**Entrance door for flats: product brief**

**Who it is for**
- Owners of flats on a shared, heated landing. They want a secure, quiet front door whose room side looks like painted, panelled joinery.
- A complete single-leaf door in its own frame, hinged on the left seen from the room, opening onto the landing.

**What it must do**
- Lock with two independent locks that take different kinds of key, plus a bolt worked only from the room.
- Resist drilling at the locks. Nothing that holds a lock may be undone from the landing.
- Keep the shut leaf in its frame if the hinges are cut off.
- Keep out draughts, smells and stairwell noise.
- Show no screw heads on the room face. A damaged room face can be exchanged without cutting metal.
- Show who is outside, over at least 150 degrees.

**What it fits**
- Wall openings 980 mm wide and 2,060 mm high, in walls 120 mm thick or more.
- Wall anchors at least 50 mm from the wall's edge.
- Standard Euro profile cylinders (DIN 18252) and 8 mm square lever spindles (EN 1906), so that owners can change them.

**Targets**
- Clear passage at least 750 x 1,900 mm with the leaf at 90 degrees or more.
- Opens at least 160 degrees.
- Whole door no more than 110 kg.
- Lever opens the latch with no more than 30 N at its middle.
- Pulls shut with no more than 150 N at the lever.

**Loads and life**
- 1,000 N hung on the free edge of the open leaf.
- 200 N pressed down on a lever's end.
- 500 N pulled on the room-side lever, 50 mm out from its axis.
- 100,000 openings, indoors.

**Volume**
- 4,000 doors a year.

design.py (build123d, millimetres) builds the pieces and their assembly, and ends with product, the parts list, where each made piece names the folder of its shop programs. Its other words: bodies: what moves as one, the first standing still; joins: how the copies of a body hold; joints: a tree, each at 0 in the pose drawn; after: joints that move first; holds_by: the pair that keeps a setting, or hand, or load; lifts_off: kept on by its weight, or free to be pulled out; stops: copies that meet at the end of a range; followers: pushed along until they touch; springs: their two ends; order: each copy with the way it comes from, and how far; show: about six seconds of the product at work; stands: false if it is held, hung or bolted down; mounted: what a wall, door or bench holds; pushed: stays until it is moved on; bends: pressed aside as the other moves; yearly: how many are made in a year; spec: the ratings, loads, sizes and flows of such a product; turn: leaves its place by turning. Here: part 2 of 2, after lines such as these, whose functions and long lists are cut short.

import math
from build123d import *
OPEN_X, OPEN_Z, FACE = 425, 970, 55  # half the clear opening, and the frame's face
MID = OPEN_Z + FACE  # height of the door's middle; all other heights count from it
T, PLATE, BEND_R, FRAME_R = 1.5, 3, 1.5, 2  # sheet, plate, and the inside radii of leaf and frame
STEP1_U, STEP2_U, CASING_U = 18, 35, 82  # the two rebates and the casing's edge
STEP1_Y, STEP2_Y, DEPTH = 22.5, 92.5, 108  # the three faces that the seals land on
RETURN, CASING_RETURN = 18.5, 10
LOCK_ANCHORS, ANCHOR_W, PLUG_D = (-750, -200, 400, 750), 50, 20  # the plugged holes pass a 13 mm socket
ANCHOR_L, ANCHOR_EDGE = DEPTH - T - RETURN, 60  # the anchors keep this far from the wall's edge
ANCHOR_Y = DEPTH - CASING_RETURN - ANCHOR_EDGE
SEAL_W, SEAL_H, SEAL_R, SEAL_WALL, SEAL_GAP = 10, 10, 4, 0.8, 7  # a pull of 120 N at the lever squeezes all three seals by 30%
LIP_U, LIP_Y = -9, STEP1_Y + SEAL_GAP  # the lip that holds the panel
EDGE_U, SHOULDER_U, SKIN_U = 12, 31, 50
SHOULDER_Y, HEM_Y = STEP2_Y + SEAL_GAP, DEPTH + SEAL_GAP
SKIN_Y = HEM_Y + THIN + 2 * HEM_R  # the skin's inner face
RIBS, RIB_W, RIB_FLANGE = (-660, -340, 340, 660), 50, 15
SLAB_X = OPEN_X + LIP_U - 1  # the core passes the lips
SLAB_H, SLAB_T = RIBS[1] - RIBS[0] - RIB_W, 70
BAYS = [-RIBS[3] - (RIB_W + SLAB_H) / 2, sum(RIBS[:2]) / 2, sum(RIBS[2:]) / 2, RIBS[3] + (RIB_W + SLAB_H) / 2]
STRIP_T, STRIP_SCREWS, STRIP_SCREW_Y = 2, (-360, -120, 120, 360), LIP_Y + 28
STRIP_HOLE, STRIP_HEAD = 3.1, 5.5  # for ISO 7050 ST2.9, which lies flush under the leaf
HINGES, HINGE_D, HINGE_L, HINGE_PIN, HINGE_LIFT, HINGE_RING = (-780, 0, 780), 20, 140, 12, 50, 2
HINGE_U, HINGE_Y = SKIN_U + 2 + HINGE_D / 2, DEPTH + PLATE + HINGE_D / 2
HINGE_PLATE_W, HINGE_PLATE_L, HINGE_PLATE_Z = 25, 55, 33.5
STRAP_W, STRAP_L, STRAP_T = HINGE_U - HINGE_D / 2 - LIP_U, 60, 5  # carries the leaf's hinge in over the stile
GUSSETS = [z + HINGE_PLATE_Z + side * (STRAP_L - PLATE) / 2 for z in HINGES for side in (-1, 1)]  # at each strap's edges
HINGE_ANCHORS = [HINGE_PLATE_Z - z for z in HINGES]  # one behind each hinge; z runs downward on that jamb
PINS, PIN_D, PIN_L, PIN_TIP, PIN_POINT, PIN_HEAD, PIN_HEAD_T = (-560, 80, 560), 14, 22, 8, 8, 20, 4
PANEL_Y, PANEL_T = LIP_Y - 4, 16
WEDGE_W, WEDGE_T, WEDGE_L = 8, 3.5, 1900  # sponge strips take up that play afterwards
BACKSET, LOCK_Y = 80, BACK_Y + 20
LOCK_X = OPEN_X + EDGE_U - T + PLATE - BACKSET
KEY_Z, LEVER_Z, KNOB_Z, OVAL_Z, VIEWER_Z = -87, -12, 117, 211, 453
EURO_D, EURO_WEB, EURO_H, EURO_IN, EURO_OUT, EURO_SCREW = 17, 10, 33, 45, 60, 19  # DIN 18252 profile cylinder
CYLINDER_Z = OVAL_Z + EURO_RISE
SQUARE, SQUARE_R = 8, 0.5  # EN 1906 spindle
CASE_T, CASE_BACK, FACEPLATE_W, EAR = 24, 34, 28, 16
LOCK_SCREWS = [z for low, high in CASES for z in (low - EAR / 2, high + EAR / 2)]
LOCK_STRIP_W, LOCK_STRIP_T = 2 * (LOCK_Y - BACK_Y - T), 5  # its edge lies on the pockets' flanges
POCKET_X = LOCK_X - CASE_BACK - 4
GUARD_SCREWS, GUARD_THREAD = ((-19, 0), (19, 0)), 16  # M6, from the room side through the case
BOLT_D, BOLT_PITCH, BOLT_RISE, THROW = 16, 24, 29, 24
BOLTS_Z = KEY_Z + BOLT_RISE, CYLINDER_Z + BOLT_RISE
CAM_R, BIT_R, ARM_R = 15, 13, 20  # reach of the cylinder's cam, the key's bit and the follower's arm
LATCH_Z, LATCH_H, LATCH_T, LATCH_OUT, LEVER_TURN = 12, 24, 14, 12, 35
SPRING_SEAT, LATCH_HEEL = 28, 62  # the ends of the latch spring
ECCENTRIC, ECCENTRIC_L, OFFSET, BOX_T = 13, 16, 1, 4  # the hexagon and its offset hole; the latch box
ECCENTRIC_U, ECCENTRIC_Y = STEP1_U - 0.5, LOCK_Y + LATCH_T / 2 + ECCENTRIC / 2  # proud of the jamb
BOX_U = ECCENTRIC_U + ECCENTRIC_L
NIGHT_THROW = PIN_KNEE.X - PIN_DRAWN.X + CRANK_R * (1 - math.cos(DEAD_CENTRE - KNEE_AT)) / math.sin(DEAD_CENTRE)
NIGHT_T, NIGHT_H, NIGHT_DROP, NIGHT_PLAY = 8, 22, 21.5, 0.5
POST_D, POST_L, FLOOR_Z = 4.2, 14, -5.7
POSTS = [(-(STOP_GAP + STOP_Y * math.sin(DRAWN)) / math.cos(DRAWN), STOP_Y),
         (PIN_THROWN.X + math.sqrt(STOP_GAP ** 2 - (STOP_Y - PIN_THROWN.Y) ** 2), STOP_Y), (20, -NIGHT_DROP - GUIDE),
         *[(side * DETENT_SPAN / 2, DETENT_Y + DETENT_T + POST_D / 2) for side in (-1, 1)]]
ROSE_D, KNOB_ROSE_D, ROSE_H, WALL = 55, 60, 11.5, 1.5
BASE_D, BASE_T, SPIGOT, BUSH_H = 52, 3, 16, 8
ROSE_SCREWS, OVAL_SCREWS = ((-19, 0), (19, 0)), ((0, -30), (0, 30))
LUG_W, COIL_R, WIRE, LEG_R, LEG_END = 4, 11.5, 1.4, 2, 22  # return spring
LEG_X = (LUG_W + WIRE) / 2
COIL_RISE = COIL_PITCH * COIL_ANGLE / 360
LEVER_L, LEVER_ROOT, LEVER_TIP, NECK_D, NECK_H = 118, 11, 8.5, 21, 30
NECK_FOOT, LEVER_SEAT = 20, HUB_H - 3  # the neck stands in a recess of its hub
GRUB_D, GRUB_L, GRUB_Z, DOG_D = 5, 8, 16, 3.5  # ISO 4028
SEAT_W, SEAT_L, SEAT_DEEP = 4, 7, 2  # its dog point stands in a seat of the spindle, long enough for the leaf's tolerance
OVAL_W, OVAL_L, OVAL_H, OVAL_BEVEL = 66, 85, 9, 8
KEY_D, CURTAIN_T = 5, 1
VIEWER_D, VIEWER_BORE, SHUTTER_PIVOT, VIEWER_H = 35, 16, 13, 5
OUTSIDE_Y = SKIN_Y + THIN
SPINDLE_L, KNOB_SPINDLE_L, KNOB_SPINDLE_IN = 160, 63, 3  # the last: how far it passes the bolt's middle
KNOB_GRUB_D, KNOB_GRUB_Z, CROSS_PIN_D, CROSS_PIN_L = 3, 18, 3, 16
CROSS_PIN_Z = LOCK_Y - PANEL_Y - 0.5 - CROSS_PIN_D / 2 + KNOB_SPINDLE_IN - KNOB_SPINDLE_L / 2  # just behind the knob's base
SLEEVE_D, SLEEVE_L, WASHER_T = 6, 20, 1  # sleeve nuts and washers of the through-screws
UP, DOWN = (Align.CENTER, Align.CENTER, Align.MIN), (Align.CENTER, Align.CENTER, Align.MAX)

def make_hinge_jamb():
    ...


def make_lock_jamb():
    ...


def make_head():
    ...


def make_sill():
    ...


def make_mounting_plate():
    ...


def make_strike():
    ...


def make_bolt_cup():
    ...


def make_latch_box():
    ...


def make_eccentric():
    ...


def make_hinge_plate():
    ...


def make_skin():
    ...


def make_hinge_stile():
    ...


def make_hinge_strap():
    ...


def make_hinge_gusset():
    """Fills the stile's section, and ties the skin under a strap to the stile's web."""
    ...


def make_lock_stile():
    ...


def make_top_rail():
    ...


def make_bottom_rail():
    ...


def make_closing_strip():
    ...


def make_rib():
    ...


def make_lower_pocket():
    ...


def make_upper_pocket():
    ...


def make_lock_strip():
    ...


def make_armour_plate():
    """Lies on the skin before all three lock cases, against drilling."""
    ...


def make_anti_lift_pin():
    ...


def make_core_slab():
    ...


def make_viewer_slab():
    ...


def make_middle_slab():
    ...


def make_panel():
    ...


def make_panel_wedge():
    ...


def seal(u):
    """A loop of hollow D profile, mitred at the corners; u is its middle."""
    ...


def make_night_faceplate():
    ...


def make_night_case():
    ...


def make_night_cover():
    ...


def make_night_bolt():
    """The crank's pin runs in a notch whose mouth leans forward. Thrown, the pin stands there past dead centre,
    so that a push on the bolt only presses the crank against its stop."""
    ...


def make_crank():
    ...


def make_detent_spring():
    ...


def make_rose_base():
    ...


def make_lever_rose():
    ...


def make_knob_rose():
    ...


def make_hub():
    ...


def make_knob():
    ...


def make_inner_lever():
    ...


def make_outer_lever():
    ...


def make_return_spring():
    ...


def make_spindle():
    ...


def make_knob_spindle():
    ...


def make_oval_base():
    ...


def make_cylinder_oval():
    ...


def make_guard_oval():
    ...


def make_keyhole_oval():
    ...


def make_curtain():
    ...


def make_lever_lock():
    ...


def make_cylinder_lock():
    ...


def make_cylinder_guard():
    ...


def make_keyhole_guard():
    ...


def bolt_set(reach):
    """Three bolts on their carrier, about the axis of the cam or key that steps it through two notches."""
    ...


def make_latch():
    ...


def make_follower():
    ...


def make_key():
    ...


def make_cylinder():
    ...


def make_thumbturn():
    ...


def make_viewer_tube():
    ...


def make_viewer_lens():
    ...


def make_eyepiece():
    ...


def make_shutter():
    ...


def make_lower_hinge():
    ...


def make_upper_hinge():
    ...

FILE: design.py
def bush(d, bore, length, align=UP):
    with BuildPart() as part:
        Cylinder(d / 2, length, align=align)
        Hole(bore / 2)
    return part.part

def make_plug():
    with BuildPart() as plug:
        with BuildSketch(Plane.XZ):
            r = PLUG_D / 2
            Polygon((0, 0), (r - 1.2, 0), (r - 1.2, -9), (r - 0.5, -9), (r + 0.35, -3), (r - 0.05, -T), (r - 0.05, 0),
                    (r + 2, 0), (r + 2, 1.2), (0, 1.5), align=None)
        revolve(axis=Axis.Z)
        with Locations((0, 0, -0.8)), PolarLocations(r, 6):
            Box(r, 1.8, 9, align=DOWN, mode=Mode.SUBTRACT)
    return plug.part


def make_sleeve_nut():
    with BuildPart() as nut:  # no drive on the landing side; the teeth under its head are left out
        Cylinder(6, 1.5, align=UP)
        Cylinder(SLEEVE_D / 2, SLEEVE_L, align=DOWN)
        with Locations((0, 0, -SLEEVE_L)):
            Cylinder(2, 17.5, align=UP, mode=Mode.SUBTRACT)
    return nut.part


def pan_screw(d, length, head, high, point=0):
    with BuildPart() as screw:
        Cylinder(head / 2, high, align=UP)
        fillet(screw.edges().group_by(Axis.Z)[-1], high / 2)
        Cylinder(d / 2, length - point, align=DOWN)
        if point:
            with Locations((0, 0, -length)):
                Cone(0.4, d / 2, point, align=UP)
    return screw.part


def make_strip_screw():
    with BuildPart() as screw:
        Cylinder(2.9 / 2, 9.5, align=DOWN)
        Cone(0.5, STRIP_HEAD / 2, STRIP_HEAD / 2 - 0.5, align=DOWN)
        with PolarLocations(0, 2, angular_range=180):
            Box(2.6, 0.6, 1.2, align=DOWN, mode=Mode.SUBTRACT)
    return screw.part


def countersunk_screw(d, length):
    with BuildPart() as screw:
        Cylinder(d / 2, length, align=DOWN)
        Cone(d / 2, 1.12 * d, 0.62 * d, align=DOWN)
        with BuildSketch():
            RegularPolygon(0.3 * d, 6, major_radius=False)
        extrude(amount=-d / 2, mode=Mode.SUBTRACT)
    return screw.part


def make_grub_screw():
    with BuildPart() as screw:
        Cylinder(DOG_D / 2, GRUB_L, align=DOWN)
        Cylinder(GRUB_D / 2, GRUB_L - GRUB_D / 2, align=DOWN)
        with BuildSketch():
            RegularPolygon(1.25, 6, major_radius=False)
        extrude(amount=-3, mode=Mode.SUBTRACT)
    return screw.part


# ---- Places

def at(x, y, z):
    return Vector(x, y, MID + z)


def inward(x, y, z):
    """x to the right, y up, z toward the room."""
    return Plane(at(x, y, z), (1, 0, 0), (0, -1, 0)).location


def outward(x, y, z):
    return Plane(at(x, y, z), (-1, 0, 0), (0, 1, 0)).location


def across(side, u, y, z):
    """On a side of the door, at u: x along the depth, y along the side, z outward."""
    return side * Plane((u, y, z), (0, 1, 0), (1, 0, 0)).location


def both_faces(z):
    return inward(LOCK_X, PANEL_Y, z), outward(LOCK_X, OUTSIDE_Y, z)


def named(name, *numbers):
    return [f"{name}-{n}" for n in numbers]


def every(name, count):
    return named(name, *range(1, count + 1))


if __name__ == "__main__":
    right, left = Pos(at(OPEN_X, 0, 0)), Pos(at(-OPEN_X, 0, 0)) * Rot(0, 180, 0)
    top, bottom = Pos(at(0, 0, OPEN_Z)) * Rot(0, -90, 0), Pos(at(0, 0, -OPEN_Z)) * Rot(0, 90, 0)
    flip, hinge_x = Rot(180, 0, 0), -OPEN_X - HINGE_U
    anchors = [(left, z) for z in HINGE_ANCHORS] + [(right, z) for z in LOCK_ANCHORS]
    locks, night, knob = inward(LOCK_X, LOCK_Y, 0), inward(LOCK_X, LOCK_Y, KNOB_Z), both_faces(KNOB_Z)[0]
    knob_spindle = night * Pos(0, 0, KNOB_SPINDLE_L / 2 - KNOB_SPINDLE_IN)
    cylinder, roses = inward(LOCK_X, LOCK_Y, CYLINDER_Z), both_faces(LEVER_Z)
    levers = [roses[0] * Pos(0, 0, LEVER_SEAT), roses[1] * Pos(0, 0, LEVER_SEAT) * Rot(0, 0, 180)]
    through = [(x, LEVER_Z) for x, _ in ROSE_SCREWS] + [(0, z + y) for z in (KEY_Z, OVAL_Z) for _, y in OVAL_SCREWS]
    eccentric = across(right, ECCENTRIC_U, ECCENTRIC_Y, LATCH_Z) * flip * Rot(0, 0, 90)
    lining = inward(0, SKIN_Y - T - SLAB_T / 2, 0) * Rot(0, 90, 0)
    # Seals and wedges keep their free height, and so reach into frame and panel
    seals = [(EDGE_U - T - BEND_R, LIP_Y), (SHOULDER_U - T - BEND_R, SHOULDER_Y), (SKIN_U - 3, HEM_Y)]
    inner_seal, middle_seal, outer_seal = [inward(0, y, 0) * seal(u - SEAL_W / 2) for u, y in seals]
    mounting_plate, plug, hinge_plate, rib, pin = make_mounting_plate(), make_plug(), make_hinge_plate(), make_rib(), make_anti_lift_pin()
    cup, core, rose_base, oval_base, spring = make_bolt_cup(), make_core_slab(), make_rose_base(), make_oval_base(), make_return_spring()
    strap, gusset, washer = make_hinge_strap(), make_hinge_gusset(), bush(12, 4.3, WASHER_T)

    assembly = Compound(children=[
        left * make_hinge_jamb(),  # Hinge jamb-1
        top * make_head(),  # Head-1
        bottom * make_sill(),  # Sill-1
        *[across(side, FACE - PLATE, RETURN + ANCHOR_L / 2, z) * mounting_plate for side, z in anchors],  # Mounting plate
        *[across(side, STEP1_U, ANCHOR_Y, z) * flip * plug for side, z in anchors],  # Hole plug
        *[outward(hinge_x, DEPTH, z - HINGE_PLATE_Z) * hinge_plate for z in HINGES],  # Hinge plate
        *[outward(hinge_x + (HINGE_D + STRAP_W) / 2, OUTSIDE_Y, z + HINGE_PLATE_Z) * strap for z in HINGES],  # Hinge strap
        *[Pos(at(hinge_x, HINGE_Y, z)) * make_lower_hinge() for z in HINGES],  # Lower hinge
        *[Pos(at(hinge_x, HINGE_Y, z - HINGE_RING / 2)) * bush(HINGE_D, HINGE_PIN + 0.2, HINGE_RING) for z in HINGES],  # Hinge ring
        *[Pos(at(hinge_x, HINGE_Y, z)) * make_upper_hinge() for z in HINGES],  # Upper hinge
        across(right, STEP1_U + T, 0, 0) * make_strike(),  # Strike-1
        *[across(right, STEP1_U + T, LOCK_Y, z) * Rot(0, 0, 90) * cup for z in BOLTS_Z],  # Bolt cup
        right * Pos(BOX_U, ECCENTRIC_Y, LATCH_Z) * Rot(90, 0, 0) * make_latch_box(),  # Latch box-1
        eccentric * Pos(-OFFSET, 0) * make_eccentric(),  # Eccentric-1
        eccentric * countersunk_screw(4, 20),  # Eccentric screw-1
        right * make_lock_jamb(),  # Lock jamb-1
        inward(0, SKIN_Y, 0) * make_skin(),  # Skin-1
        *[Pos(at(0, 0, z)) * Rot(0, 90, 0) * rib for z in RIBS],  # Rib
        top * make_top_rail(),  # Top rail-1
        bottom * make_bottom_rail(),  # Bottom rail-1
        bottom * make_closing_strip(),  # Closing strip-1
        *[across(bottom, EDGE_U + STRIP_T, STRIP_SCREW_Y, x) * make_strip_screw() for x in STRIP_SCREWS],  # Strip screw
        *[across(left, EDGE_U - T, LOCK_Y, z) * pin for z in PINS],  # Anti-lift pin
        left * make_hinge_stile(),  # Hinge stile-1
        *[left * Pos(0, 0, -z - PLATE / 2) * gusset for z in GUSSETS],  # Hinge gusset
        *[lining * Pos(0, BAYS[k]) * core for k in (0, 1, 3)],  # Core slab
        lining * Pos(0, BAYS[2]) * make_viewer_slab(),  # Viewer slab-1
        lining * Pos(0, 0, (POCKET_X - SLAB_X) / 2) * make_middle_slab(),  # Middle slab-1
        inward(0, PANEL_Y, 0) * make_panel(),  # Panel-1
        *[inward(0, LIP_Y + T, 0) * Rot(0, 0, a) * Pos(OPEN_X - WEDGE_W / 2, 0) * make_panel_wedge() for a in (0, 180)],  # Panel wedge
        inner_seal,  # Inner seal-1
        middle_seal,  # Middle seal-1
        outer_seal,  # Outer seal-1
        inward(LOCK_X, SKIN_Y, 0) * make_armour_plate(),  # Armour plate-1
        Pos(at(LOCK_X, 0, 0)) * make_lower_pocket(),  # Lower pocket-1
        Pos(at(LOCK_X, 0, 0)) * make_upper_pocket(),  # Upper pocket-1
        across(right, EDGE_U - T - LOCK_STRIP_T, LOCK_Y, 0) * make_lock_strip(),  # Lock strip-1
        right * make_lock_stile(),  # Lock stile-1
        locks * make_lever_lock(),  # Lever lock-1
        locks * Pos(0, LEVER_Z) * make_follower(),  # Follower-1
        locks * Pos(0, LATCH_Z) * make_latch(),  # Latch-1
        locks * Pos(SPRING_SEAT, LATCH_Z) * Rot(0, 90, 0) * bush(8.6, 7, LATCH_HEEL - SPRING_SEAT),  # Latch spring-1

        locks * Pos(0, KEY_Z) * bolt_set(BIT_R),  # Lever lock bolts-1
        locks * Pos(0, KEY_Z) * make_key(),  # Key-1
        locks * make_cylinder_lock(),  # Cylinder lock-1
        cylinder * bolt_set(CAM_R),  # Cylinder lock bolts-1
        cylinder * make_cylinder(),  # Cylinder-1
        cylinder * make_thumbturn(),  # Thumbturn-1
        outward(LOCK_X, LOCK_Y + CASE_T / 2, KEY_Z) * make_keyhole_guard(),  # Keyhole guard-1
        outward(LOCK_X, LOCK_Y + CASE_T / 2, OVAL_Z) * make_cylinder_guard(),  # Cylinder guard-1
        *[locks * Pos(x, z, CASE_T / 2) * pan_screw(6, 35, 10.5, 3.3) for z in (KEY_Z, OVAL_Z) for x, _ in GUARD_SCREWS],  # Guard screw
        across(right, EDGE_U - T + PLATE, LOCK_Y, CYLINDER_Z - EURO_SCREW) * countersunk_screw(5, 90),  # Cylinder screw-1
        *[across(right, EDGE_U - T + PLATE, LOCK_Y, z) * countersunk_screw(4, 8) for z in LOCK_SCREWS],  # Lock screw
        night * make_night_case(),  # Night case-1
        night * make_night_faceplate(),  # Night faceplate-1
        *[night * Pos(x, y, FLOOR_Z) * bush(POST_D, 3, POST_L) for x, y in POSTS],  # Post
        night * make_night_bolt(),  # Night bolt-1
        night * make_crank(),  # Crank-1
        night * make_detent_spring(),  # Detent spring-1

        night * Pos(0, 0, FLOOR_Z + POST_L) * make_night_cover(),  # Night cover-1
        *[night * Pos(x, y, FLOOR_Z + POST_L + T) * pan_screw(3, 6, 5.7, 1.65) for x, y in POSTS],  # Cover screw
        knob_spindle * make_knob_spindle(),  # Knob spindle-1
        knob_spindle * Pos(-CROSS_PIN_L / 2, 0, CROSS_PIN_Z) * Rot(0, 90, 0) * bush(CROSS_PIN_D, 1.8, CROSS_PIN_L),  # Spring pin-1
        *[place * rose_base for place in (*roses, knob)],  # Rose base
        *[knob * Pos(x, y, BASE_T) * pan_screw(5.5, 16, 10.4, 4.5, 4.4) for x, y in ROSE_SCREWS],  # Rose screw
        knob * make_knob(),  # Knob-1
        knob * Pos(-SQUARE / 2 - 3, 0, KNOB_GRUB_Z) * Rot(0, -90, 0) * Cylinder(KNOB_GRUB_D / 2, 3, align=DOWN),  # Knob screw-1
        knob * make_knob_rose(),  # Knob rose-1
        inward(LOCK_X, (PANEL_Y + OUTSIDE_Y) / 2, LEVER_Z) * make_spindle(),  # Spindle-1
        *[place * Pos(0, 0, BASE_T + WIRE / 2 + 0.1) * spring for place in roses],  # Return spring
        *[place * make_hub() for place in roses],  # Hub
        *[place * make_lever_rose() for place in roses],  # Lever rose
        levers[0] * make_inner_lever(),  # Inner lever-1
        levers[1] * make_outer_lever(),  # Outer lever-1
        *[place * Pos(SEAT_DEEP - SQUARE / 2 - GRUB_L, 0, GRUB_Z) * Rot(0, -90, 0) * make_grub_screw() for place in levers],  # Grub screw
        *[place * oval_base for z in (KEY_Z, OVAL_Z) for place in both_faces(z)],  # Oval base
        *[place * make_keyhole_oval() for place in both_faces(KEY_Z)],  # Keyhole oval
        *[place * Pos(0, 0, OVAL_H - WALL - CURTAIN_T) * make_curtain() for place in both_faces(KEY_Z)],  # Curtain
        both_faces(OVAL_Z)[0] * make_cylinder_oval(),  # Cylinder oval-1
        both_faces(OVAL_Z)[1] * make_guard_oval(),  # Guard oval-1
        *[inward(LOCK_X + x, PANEL_Y - BASE_T, z) * washer for x, z in through],  # Washer
        *[inward(LOCK_X + x, PANEL_Y - BASE_T - WASHER_T, z) * pan_screw(4, 90, 8, 3.1) for x, z in through],  # Through screw
        *[outward(LOCK_X + x, OUTSIDE_Y + BASE_T, z) * make_sleeve_nut() for x, z in through],  # Sleeve nut
        outward(0, OUTSIDE_Y, VIEWER_Z) * make_viewer_tube(),  # Viewer tube-1
        outward(0, OUTSIDE_Y, VIEWER_Z) * make_viewer_lens(),  # Viewer lens-1
        inward(0, PANEL_Y, VIEWER_Z) * make_eyepiece(),  # Eyepiece-1
        inward(0, PANEL_Y - VIEWER_H - 0.05, VIEWER_Z) * make_shutter(),  # Shutter-1
    ])


# ---- The product

BLACK, ZINC, GREY = "black paint", "zinc steel", "#858583 paint"
MADE = {
    ("steel DC01", BLACK): ["Hinge jamb", "Lock jamb", "Head", "Sill", "Skin", "Hinge stile", "Lock stile", "Top rail",
                            "Bottom rail", "Closing strip", "Rib", "Lower pocket", "Upper pocket"],
    ("mild steel S235", BLACK): ["Mounting plate", "Hinge plate", "Hinge strap", "Hinge gusset", "Lock strip", "Latch box"],
    ("wear steel 450 HB", BLACK): ["Armour plate"],
    ("cold-heading steel C10C", BLACK): ["Anti-lift pin"],
    ("stainless steel 304", "stainless steel"): ["Strike"],  # masked when the frame is coated
    ("steel DC01", ZINC): ["Night case", "Night cover"],
    ("mild steel S235", ZINC): ["Night faceplate", "Night bolt", "Eccentric", "Knob spindle"],
    ("steel C45", ZINC): ["Spindle"],
    ("spring steel", "blackened steel"): ["Detent spring", "Return spring"],
    ("zinc", "zinc"): ["Crank"],
    ("zinc", "chrome"): ["Inner lever", "Outer lever", "Hub", "Lever rose", "Knob", "Knob rose", "Keyhole oval", "Cylinder oval",
                         "Guard oval"],
    ("acetal (POM)", "black plastic"): ["Rose base", "Oval base"],
    ("rubber EPDM", "black rubber"): ["Curtain"],
    ("ABS", "black plastic"): ["Bolt cup"],
    ("foam", "#d8c98a plastic"): ["Core slab", "Viewer slab", "Middle slab"],
    ("MDF", GREY): ["Panel"],
}
pieces = {name: {"folder": name.lower().replace(" ", "_").replace("-", "_"), "material": material, "finish": finish}
          for (material, finish), names in MADE.items() for name in names}
pieces["Detent spring"]["flexible"] = pieces["Return spring"]["flexible"] = True


def bought(unit, material, finish, grams, **more):
    return {"bought": unit, "material": material, "finish": finish, "grams": grams, **more}


def thread(male, d, pitch, start, end):
    return [{"male": male, "d": d, "pitch": pitch, "from": start, "to": end}]


pieces["Lock strip"]["threads"] = [hole for z in LOCK_SCREWS for hole in thread(False, 4, 0.7, [0, z, 0], [0, z, LOCK_STRIP_T])]
pieces["Latch box"]["threads"] = thread(False, 4, 0.7, [0, 0, 0], [BOX_T, 0, 0])
HINGE = "weld-on barrel hinge 20 x 140 with thrust ring, 180 kg a pair"
LEVER_LOCK = "mortise lever lock with sprung latch, class 4, 3 bolts 16 mm, backset 80"
CYLINDER_LOCK = "mortise cylinder lock, class 4, 3 bolts 16 mm, backset 80"
CYLINDER = "Euro profile cylinder 45/60 with thumbturn, 6 pins"
SEAL = "self-adhesive soft EPDM sponge door seal, D profile 10 x 10, wall 0.8, 12 N/m at most when squeezed 3 mm, 6 m"
GUARD_THREADS = [hole for x, y in GUARD_SCREWS for hole in thread(False, 6, 1, [x, y, 0], [x, y, GUARD_THREAD])]
OBJECTIVE, EYEPIECE = "door viewer 16 mm, 170 degrees, outer half", "door viewer 16 mm, inner half with shutter"
pieces |= {
    "Lower hinge": bought(HINGE, "mild steel S235", BLACK, 208),
    "Upper hinge": bought(HINGE, "mild steel S235", BLACK, 120),
    "Hinge ring": bought(HINGE, "brass", "brass", 3.4),
    "Lever lock": bought(LEVER_LOCK, "mild steel", ZINC, 1100),
    "Follower": bought(LEVER_LOCK, "mild steel", ZINC, 40),
    "Latch": bought(LEVER_LOCK, "mild steel", "chrome", 65),
    "Latch spring": bought(LEVER_LOCK, "spring steel", "blackened steel", 1),
    "Lever lock bolts": bought(LEVER_LOCK, "mild steel", "chrome", 220),
    "Key": bought(LEVER_LOCK, "brass", "nickel plated", 30),
    "Cylinder lock": bought(CYLINDER_LOCK, "mild steel", ZINC, 650),
    "Cylinder lock bolts": bought(CYLINDER_LOCK, "mild steel", "chrome", 220),
    "Cylinder": bought(CYLINDER, "brass", "nickel plated", 220,
                       threads=thread(False, 5, 0.8, [EURO_WEB / 2, -EURO_SCREW, 0], [-EURO_WEB / 2, -EURO_SCREW, 0])),
    "Thumbturn": bought(CYLINDER, "brass", "chrome", 130),
    "Cylinder guard": bought("mortise cylinder guard 50 x 55, hardened, with anti-drill disc", "hardened steel", "chrome", 470,
                             threads=GUARD_THREADS),
    "Keyhole guard": bought("mortise keyhole guard 50 x 44 for lever locks, hardened", "hardened steel", ZINC, 260, threads=GUARD_THREADS),
    "Viewer tube": bought(OBJECTIVE, "brass", "chrome", 40, threads=thread(False, 14, 1, [0, 0, -65], [0, 0, -20])),
    "Viewer lens": bought(OBJECTIVE, "glass", "clear", 2),
    "Eyepiece": bought(EYEPIECE, "brass", "chrome", 50, threads=thread(True, 14, 1, [0, 0, -10], [0, 0, -55])),
    "Shutter": bought(EYEPIECE, "brass", "chrome", 8),
    **{f"{name} seal": bought(SEAL, "foam", "black rubber", 80) for name in ("Inner", "Middle", "Outer")},
    "Panel wedge": bought("EPDM sponge wedge strip 8 x 3.5, 1.9 m", "foam", "black rubber", 25),
    "Hole plug": bought("hole plug 20 mm, flat head 24, panel 0.8 to 3.2", "pa66", "black plastic", 1.5),
    "Through screw": bought("door furniture through-screw M4 x 90 with locking patch", "mild steel", ZINC, 9,
                            threads=thread(True, 4, 0.7, [0, 0, -40], [0, 0, -90])),
    "Cylinder screw": bought("cylinder fixing screw M5 x 90, countersunk", "mild steel", ZINC, 14,
                             threads=thread(True, 5, 0.8, [0, 0, -40], [0, 0, -90])),
    "Sleeve nut": bought("blind sleeve nut M4 x 20, plain head 12, serrated underneath, steel", "mild steel S235", ZINC, 4.2,
                         threads=thread(False, 4, 0.7, [0, 0, -20], [0, 0, -2.5])),
    "Washer": bought("large or penny washer ISO7093 M4, 12 x 1, zinc steel", "mild steel", ZINC, 0.8),
    "Strip screw": bought("countersunk tapping screw ISO 7050 ST2.9 x 9.5", "hardened steel", ZINC, 0.5,
                          threads=thread(True, 2.9, -1.1, [0, 0, -1.5], [0, 0, -9.5])),
    "Grub screw": bought("set screw with dog point ISO 4028 M5 x 8", "hardened steel", "blackened steel", 0.8,
                         threads=thread(True, GRUB_D, 0.8, [0, 0, 0], [0, 0, GRUB_D / 2 - GRUB_L])),
    "Spring pin": bought("slotted spring pin ISO 8752 3 x 16", "spring steel", "blackened steel", 0.6),
    # The eccentric's screw, the cover screws and the grub screws go in with thread locker, which is not listed as a join
    **{name: {"bought": size} for name, size in {
        "Post": "STANDOFF M3x14", "Lock screw": "ISO10642 M4x8", "Guard screw": "ISO7380 M6x35", "Rose screw": "TAPPING 5.5x16",
        "Eccentric screw": "ISO10642 M4x20", "Cover screw": "ISO7380 M3x6", "Knob screw": "ISO4026 M3x3",
    }.items()},
}

FRAME = ["Hinge jamb-1", "Head-1", "Lock jamb-1", "Sill-1"]
ANCHORED = ["Hinge jamb-1"] * len(HINGE_ANCHORS) + ["Lock jamb-1"] * len(LOCK_ANCHORS)
RIM = ["Hinge stile-1", "Top rail-1", "Lock stile-1", "Bottom rail-1"]
SLABS = ["Core slab-1", "Core slab-2", "Middle slab-1", "Viewer slab-1", "Core slab-3"]
SEALS = ["Inner seal-1", "Middle seal-1", "Outer seal-1"]
POCKET = ["Lower pocket-1", "Upper pocket-1"]
ROSES = [*every("Lever rose", 2), "Knob rose-1"]
OVALS = [*every("Keyhole oval", 2), "Cylinder oval-1", "Guard oval-1"]
GUARDS = ["Keyhole guard-1", "Cylinder guard-1"]
LEAF = ["Skin-1", *RIM, *SLABS, *SEALS, *POCKET, *every("Rib", 4), *every("Anti-lift pin", 3), *every("Upper hinge", 3),
        *every("Hinge strap", 3), *every("Hinge gusset", 6), "Lock strip-1", "Armour plate-1", *GUARDS, *every("Guard screw", 4),
        "Panel-1", *every("Panel wedge", 2), "Closing strip-1", *every("Strip screw", 4),
        "Lever lock-1", "Latch spring-1", "Cylinder lock-1", "Cylinder-1", "Cylinder screw-1", *every("Lock screw", 6),
        "Night case-1", "Night faceplate-1", *every("Post", 5), "Detent spring-1", "Night cover-1", *every("Cover screw", 5),
        *ROSES, *every("Rose base", 3), *every("Rose screw", 2), *every("Return spring", 2), *OVALS, *every("Oval base", 4),
        *every("Through screw", 6), *every("Sleeve nut", 6), *every("Washer", 6), *every("Curtain", 2),
        "Viewer tube-1", "Viewer lens-1", "Eyepiece-1"]
X, Y, Z = Vector(1, 0, 0), Vector(0, 1, 0), Vector(0, 0, 1)
HINGE_AT = at(-OPEN_X - HINGE_U, HINGE_Y, 0)


def joined(how, first, second):
    return [[a, b, how] for a, b in zip(first, second)]


def put(copies, way, travel):
    return {"put": copies if isinstance(copies, list) else [copies], "from": way, "travel": travel}


def turning(name, body, z, span, **more):
    return {"name": name, "type": "hinge", "on": "leaf", "moves": body, "at": at(LOCK_X, LOCK_Y, z), "axis": -Y, "range": span, **more}


def sliding(name, z, span):
    return {"name": name, "type": "slide", "on": "leaf", "moves": name, "at": at(LOCK_X + BACKSET, LOCK_Y, z), "axis": X, "range": span}


product = {
    "name": "Steel entrance door",
    "yearly": 4000,
    "pieces": pieces,
    "stands": False,
    "mounted": every("Mounting plate", 7),
    "bodies": {
        "frame": FRAME,
        "leaf": LEAF,
        "handle": ["Spindle-1", "Follower-1", *every("Hub", 2), "Inner lever-1", "Outer lever-1", *every("Grub screw", 2)],
        "latch": ["Latch-1"],
        "knob": ["Knob-1", "Knob screw-1", "Knob spindle-1", "Spring pin-1", "Crank-1"],
        "night bolt": ["Night bolt-1"],
        "thumbturn": ["Thumbturn-1"],
        "upper bolts": ["Cylinder lock bolts-1"],
        "key": ["Key-1"],
        "lower bolts": ["Lever lock bolts-1"],
        "shutter": ["Shutter-1"],
    },
    "joins": [
        *joined("weld", FRAME, FRAME[1:] + FRAME[:1]),  # MIG; the beads, which also fill the reliefs, are not drawn
        *joined("weld", RIM, RIM[1:] + RIM[:1]),
        *joined("weld", every("Mounting plate", 7), ANCHORED),
        *joined("weld", ["Strike-1", "Latch box-1"], ["Lock jamb-1", "Strike-1"]),
        *joined("weld", every("Hinge plate", 3) + every("Hinge strap", 3), ["Hinge jamb-1"] * 3 + ["Skin-1"] * 3),
        *joined("weld", every("Hinge plate", 3) + every("Hinge strap", 3), every("Lower hinge", 3) + every("Upper hinge", 3)),
        # Stitch and spot welds
        *[[copy, "Skin-1", "weld"] for copy in [*RIM, *POCKET, *every("Rib", 4), *every("Hinge gusset", 6), "Armour plate-1"]],
        *[[copy, "Hinge stile-1", "weld"] for copy in every("Anti-lift pin", 3) + every("Hinge gusset", 6) + every("Rib", 4)],
        *[[copy, "Lock stile-1", "weld"] for copy in ["Lock strip-1", *every("Rib", 4)]],  # the strip along its outer edge and its ends
        *[[copy, "Lock strip-1", "weld"] for copy in POCKET],  # from inside, before the skin closes them
        ["Night case-1", "Night faceplate-1", "weld"],
        ["Spring pin-1", "Knob spindle-1", "press"],
        *[[copy, "Night case-1", "press"] for copy in every("Post", 5)],  # self-clinching: the sheet flows into each
        *joined("snap", ROSES + OVALS, every("Rose base", 3) + every("Oval base", 4)),
        *joined("glue", every("Curtain", 2), every("Keyhole oval", 2)),
        *joined("snap", every("Hole plug", 7), ANCHORED),
        *[[copy, "Strike-1", "glue"] for copy in every("Bolt cup", 2)],
        *joined("glue", every("Panel wedge", 2), ["Lock stile-1", "Hinge stile-1"]),  # dabs under the lip, as each is pushed in
        *joined("glue", SLABS, named("Rib", 1, 2, 3, 3, 4)),
        *joined("glue", ["Inner seal-1"] * 4, [*RIM[:3], "Closing strip-1"]),
        *joined("glue", ["Middle seal-1"] * 4, RIM),
        ["Outer seal-1", "Skin-1", "glue"],
    ],
    "joints": [
        # The wall stop, which isn't drawn, ends the swing; the leaf lifts off only when it is open
        {"name": "door", "type": "hinge", "on": "frame", "moves": "leaf", "at": HINGE_AT, "axis": Z, "range": [0, 177],
         "after": {"handle": LEVER_TURN}, "lifts_off": True},
        turning("handle", "handle", LEVER_Z, [0, LEVER_TURN]),
        sliding("latch", LATCH_Z, [-LATCH_OUT, 0]),
        turning("knob", "knob", KNOB_Z, [0, 90], holds_by=["Detent spring-1", "Crank-1"]),
        sliding("night bolt", KNOB_Z - NIGHT_DROP, [0, NIGHT_THROW]),
        turning("thumbturn", "thumbturn", CYLINDER_Z, [-720, 0]),
        sliding("upper bolts", BOLTS_Z[1], [0, THROW]),
        turning("key", "key", KEY_Z, {"turn": [-360, 0], "slide": [-80, 0]}, type="turn-slide", comes_out=True),
        sliding("lower bolts", BOLTS_Z[0], [0, THROW]),
        {"name": "shutter", "type": "hinge", "on": "leaf", "moves": "shutter", "at": at(0, PANEL_Y, VIEWER_Z + SHUTTER_PIVOT),
         "axis": Y, "holds_by": "hand"},
    ],
    "followers": [
        {"joint": "latch", "between": ["Latch-1", "Follower-1"], "toward": 1},
        {"joint": "night bolt", "between": ["Night bolt-1", "Crank-1"], "pushed": True},
        # Each bought lock also holds its bolts at every step, against end pressure
        {"joint": "upper bolts", "between": ["Cylinder lock bolts-1", "Thumbturn-1"], "pushed": True},
        {"joint": "lower bolts", "between": ["Lever lock bolts-1", "Key-1"], "pushed": True},
    ],
    "stops": [{"joint": "knob", "at": 0, "between": ["Crank-1", "Post-1"]},
              {"joint": "knob", "at": 90, "between": ["Crank-1", "Post-2"]}],
    "bends": [["Detent spring-1", "Crank-1"], ["Curtain-2", "Key-1"]],
    "springs": [
        {"copy": "Latch spring-1", "from": ["leaf", at(LOCK_X + SPRING_SEAT, LOCK_Y, LATCH_Z)],
         "to": ["latch", at(LOCK_X + LATCH_HEEL, LOCK_Y, LATCH_Z)]},
        # Both legs of a return spring pinch both lugs; named here is the lug that each leg follows as the lever is pressed
        {"copy": "Return spring-1", "from": ["leaf", at(LOCK_X + LEG_X, PANEL_Y - BASE_T - 1, LEVER_Z + LEG_END)],
         "to": ["handle", at(LOCK_X - LEG_X, PANEL_Y - BASE_T - 1 - COIL_RISE, LEVER_Z + LEG_END)]},
        {"copy": "Return spring-2", "from": ["leaf", at(LOCK_X + LEG_X, OUTSIDE_Y + BASE_T + 1 + COIL_RISE, LEVER_Z + LEG_END)],
         "to": ["handle", at(LOCK_X - LEG_X, OUTSIDE_Y + BASE_T + 1, LEVER_Z + LEG_END)]},
    ],
    "order": [
        {"put": ["Sill-1"]},
        put("Hinge jamb-1", -X, 100),
        {"group": "lock jamb", "steps": [
            {"put": ["Lock jamb-1"]},
            {"group": "strike", "steps": [{"put": ["Latch box-1"]}, put("Strike-1", -X, 20)]},
            put("@strike", X, 80),
        ]},
        put("@lock jamb", X, 100),
        put("Head-1", Z, 100),
        {"put": named("Mounting plate", 1, 2, 3), "path": [-10 * X, -110 * Y]},
        {"put": named("Mounting plate", 4, 5, 6, 7), "path": [10 * X, -110 * Y]},
        # The hinges are welded as mated pairs, with the leaf shimmed in its frame. It is lifted off again, and both are
        # coated with pins and bores capped. Each half is listed with its own weldment
        put(every("Hinge plate", 3), Y, 20),
        put(every("Lower hinge", 3), Y, 30),
        put(every("Hinge ring", 3), Z, 60),  # the frame is powder-coated before this step
        put(every("Bolt cup", 2), -X, 40),
        put("Eccentric-1", -X, 30),
        put("Eccentric screw-1", -X, 30),
        put(named("Hole plug", 1, 2, 3), X, 20),
        put(named("Hole plug", 4, 5, 6, 7), -X, 20),
        {"group": "leaf", "steps": [
            {"put": ["Skin-1"]},
            put(every("Rib", 4), -Y, 100),
            put("Armour plate-1", -Y, 20),
            {"group": "hinge stile", "steps": [
                {"put": ["Hinge stile-1"]}, put(every("Anti-lift pin", 3), X, 40), put(every("Hinge gusset", 6), X, 50)]},
            {"put": ["@hinge stile"], "path": [-4 * Y, -60 * X]},
            {"group": "lock stile", "steps": [
                {"put": ["Lock stile-1"]}, put("Lock strip-1", -X, 40), *[put(copy, -X, 40) for copy in POCKET]]},
            put("@lock stile", -Y, 110),
            put("Top rail-1", -Y, 110),
            put("Bottom rail-1", -Y, 110),
            put(every("Hinge strap", 3), Y, 20),
            put(every("Upper hinge", 3), -X, 30),
            put(SLABS, -Y, 100),  # the leaf is powder-coated before this step
            put(["Lever lock-1", "Follower-1", "Latch-1", "Latch spring-1", "Lever lock bolts-1"], X, 130),
            put(["Cylinder lock-1", "Cylinder lock bolts-1"], X, 130),
            {"group": "night bolt", "steps": [
                {"put": ["Night case-1"]},
                put("Night faceplate-1", X, 20),
                put(every("Post", 5), Y, 20),  # after plating
                {"put": ["Night bolt-1"], "path": [-6 * X, -20 * Y]},
                put("Detent spring-1", -Y, 20),
                put("Crank-1", -Y, 20),
                put("Night cover-1", -Y, 20),
                put(every("Cover screw", 5), -Y, 20),
            ]},
            put("@night bolt", X, 130),
            put(every("Lock screw", 6), X, 20),
            put(GUARDS, Y, 60),
            put(every("Guard screw", 4), -Y, 60),
            put("Panel-1", -Z, 2000),
            put("Closing strip-1", -Z, 40),
            put(every("Strip screw", 4), -Z, 20),
            *[{"put": [f"Panel wedge-{n}"], "path": [way * (LIP_U - 0.5), -20 * Y]} for n, way in ((1, X), (2, -X))],
            *[put(copy, -Y, 100) for copy in SEALS],  # each is stuck on as four lengths
            {"group": "knob spindle", "steps": [{"put": ["Knob spindle-1"]}, put("Spring pin-1", X, 20)]},
            put("@knob spindle", -Y, 70),
            put(["Rose base-1", "Rose base-3", "Oval base-1", "Oval base-3"], -Y, 20),
            put(["Rose base-2", "Oval base-2", "Oval base-4"], Y, 20),
            put(every("Sleeve nut", 6), Y, 30),
            put(every("Washer", 6), -Y, 20),
            put(every("Through screw", 6) + every("Rose screw", 2), -Y, 100),
            put("Spindle-1", -Y, 180),
            *[put(f"{name}-{n}", way, 60) for n, way in ((1, -Y), (2, Y)) for name in ("Return spring", "Hub", "Lever rose")],

            put("Cylinder oval-1", -Y, 20),
            put("Guard oval-1", Y, 20),
            {"group": "inner keyhole", "steps": [{"put": ["Keyhole oval-1"]}, put("Curtain-1", Y, 10)]},
            {"group": "outer keyhole", "steps": [{"put": ["Keyhole oval-2"]}, put("Curtain-2", -Y, 10)]},
            put("@inner keyhole", -Y, 20),
            put("@outer keyhole", Y, 20),
            put("Inner lever-1", -Y, 60),
            put("Outer lever-1", Y, 60),
            put(every("Grub screw", 2), -X, 20),
            put(["Cylinder-1", "Thumbturn-1"], -Y, 130),
            put("Cylinder screw-1", X, 100),
            put("Knob-1", -Y, 40),
            put("Knob screw-1", -X, 20),
            put("Knob rose-1", -Y, 40),
            put(["Viewer tube-1", "Viewer lens-1"], Y, 80),
            put(["Eyepiece-1", "Shutter-1"], -Y, 70),
            put("Key-1", Y, 90),
        ]},
        # The leaf is hung open and then shut with the lever pressed; in this step the latch stays thrown
        {"put": ["@leaf"], "turn": {"at": HINGE_AT, "axis": Z, "angle": 120}, "from": Z, "travel": HINGE_LIFT + 10},
    ],
    "spec": {
        "size": [2 * (OPEN_X + CASING_U), None, MID + OPEN_Z + CASING_U],
        "grams": 96500,
        "work": [{"drive": "handle", "by": "hand", "out": "latch", "travel": LATCH_OUT, "newtons": 35},
                 {"drive": "knob", "by": "finger", "out": "night bolt", "travel": 26, "newtons": 10}],
        "loads": [{"joint": "handle", "newtons": 200}, {"on": "Skin-1", "newtons": 1000, "way": -Z, "at": at(OPEN_X, SKIN_Y, OPEN_Z)},
                  {"on": "Inner lever-1", "newtons": 500, "way": -Y, "at": at(LOCK_X - 50, PANEL_Y - LEVER_SEAT - NECK_H, LEVER_Z)}],
    },

    "show": [
        {"move": {"knob": 90, "thumbturn": -720, "key.turn": -360}, "seconds": 1},
        {"move": {"knob": 0, "thumbturn": 0, "key.turn": 0}, "seconds": 1},
        {"move": {"handle": LEVER_TURN}, "seconds": 0.5},
        {"move": {"door": 100}, "seconds": 1.5},
        {"move": {"door": 0}, "seconds": 1.5},
        {"move": {"handle": 0}, "seconds": 0.5},
    ],
}
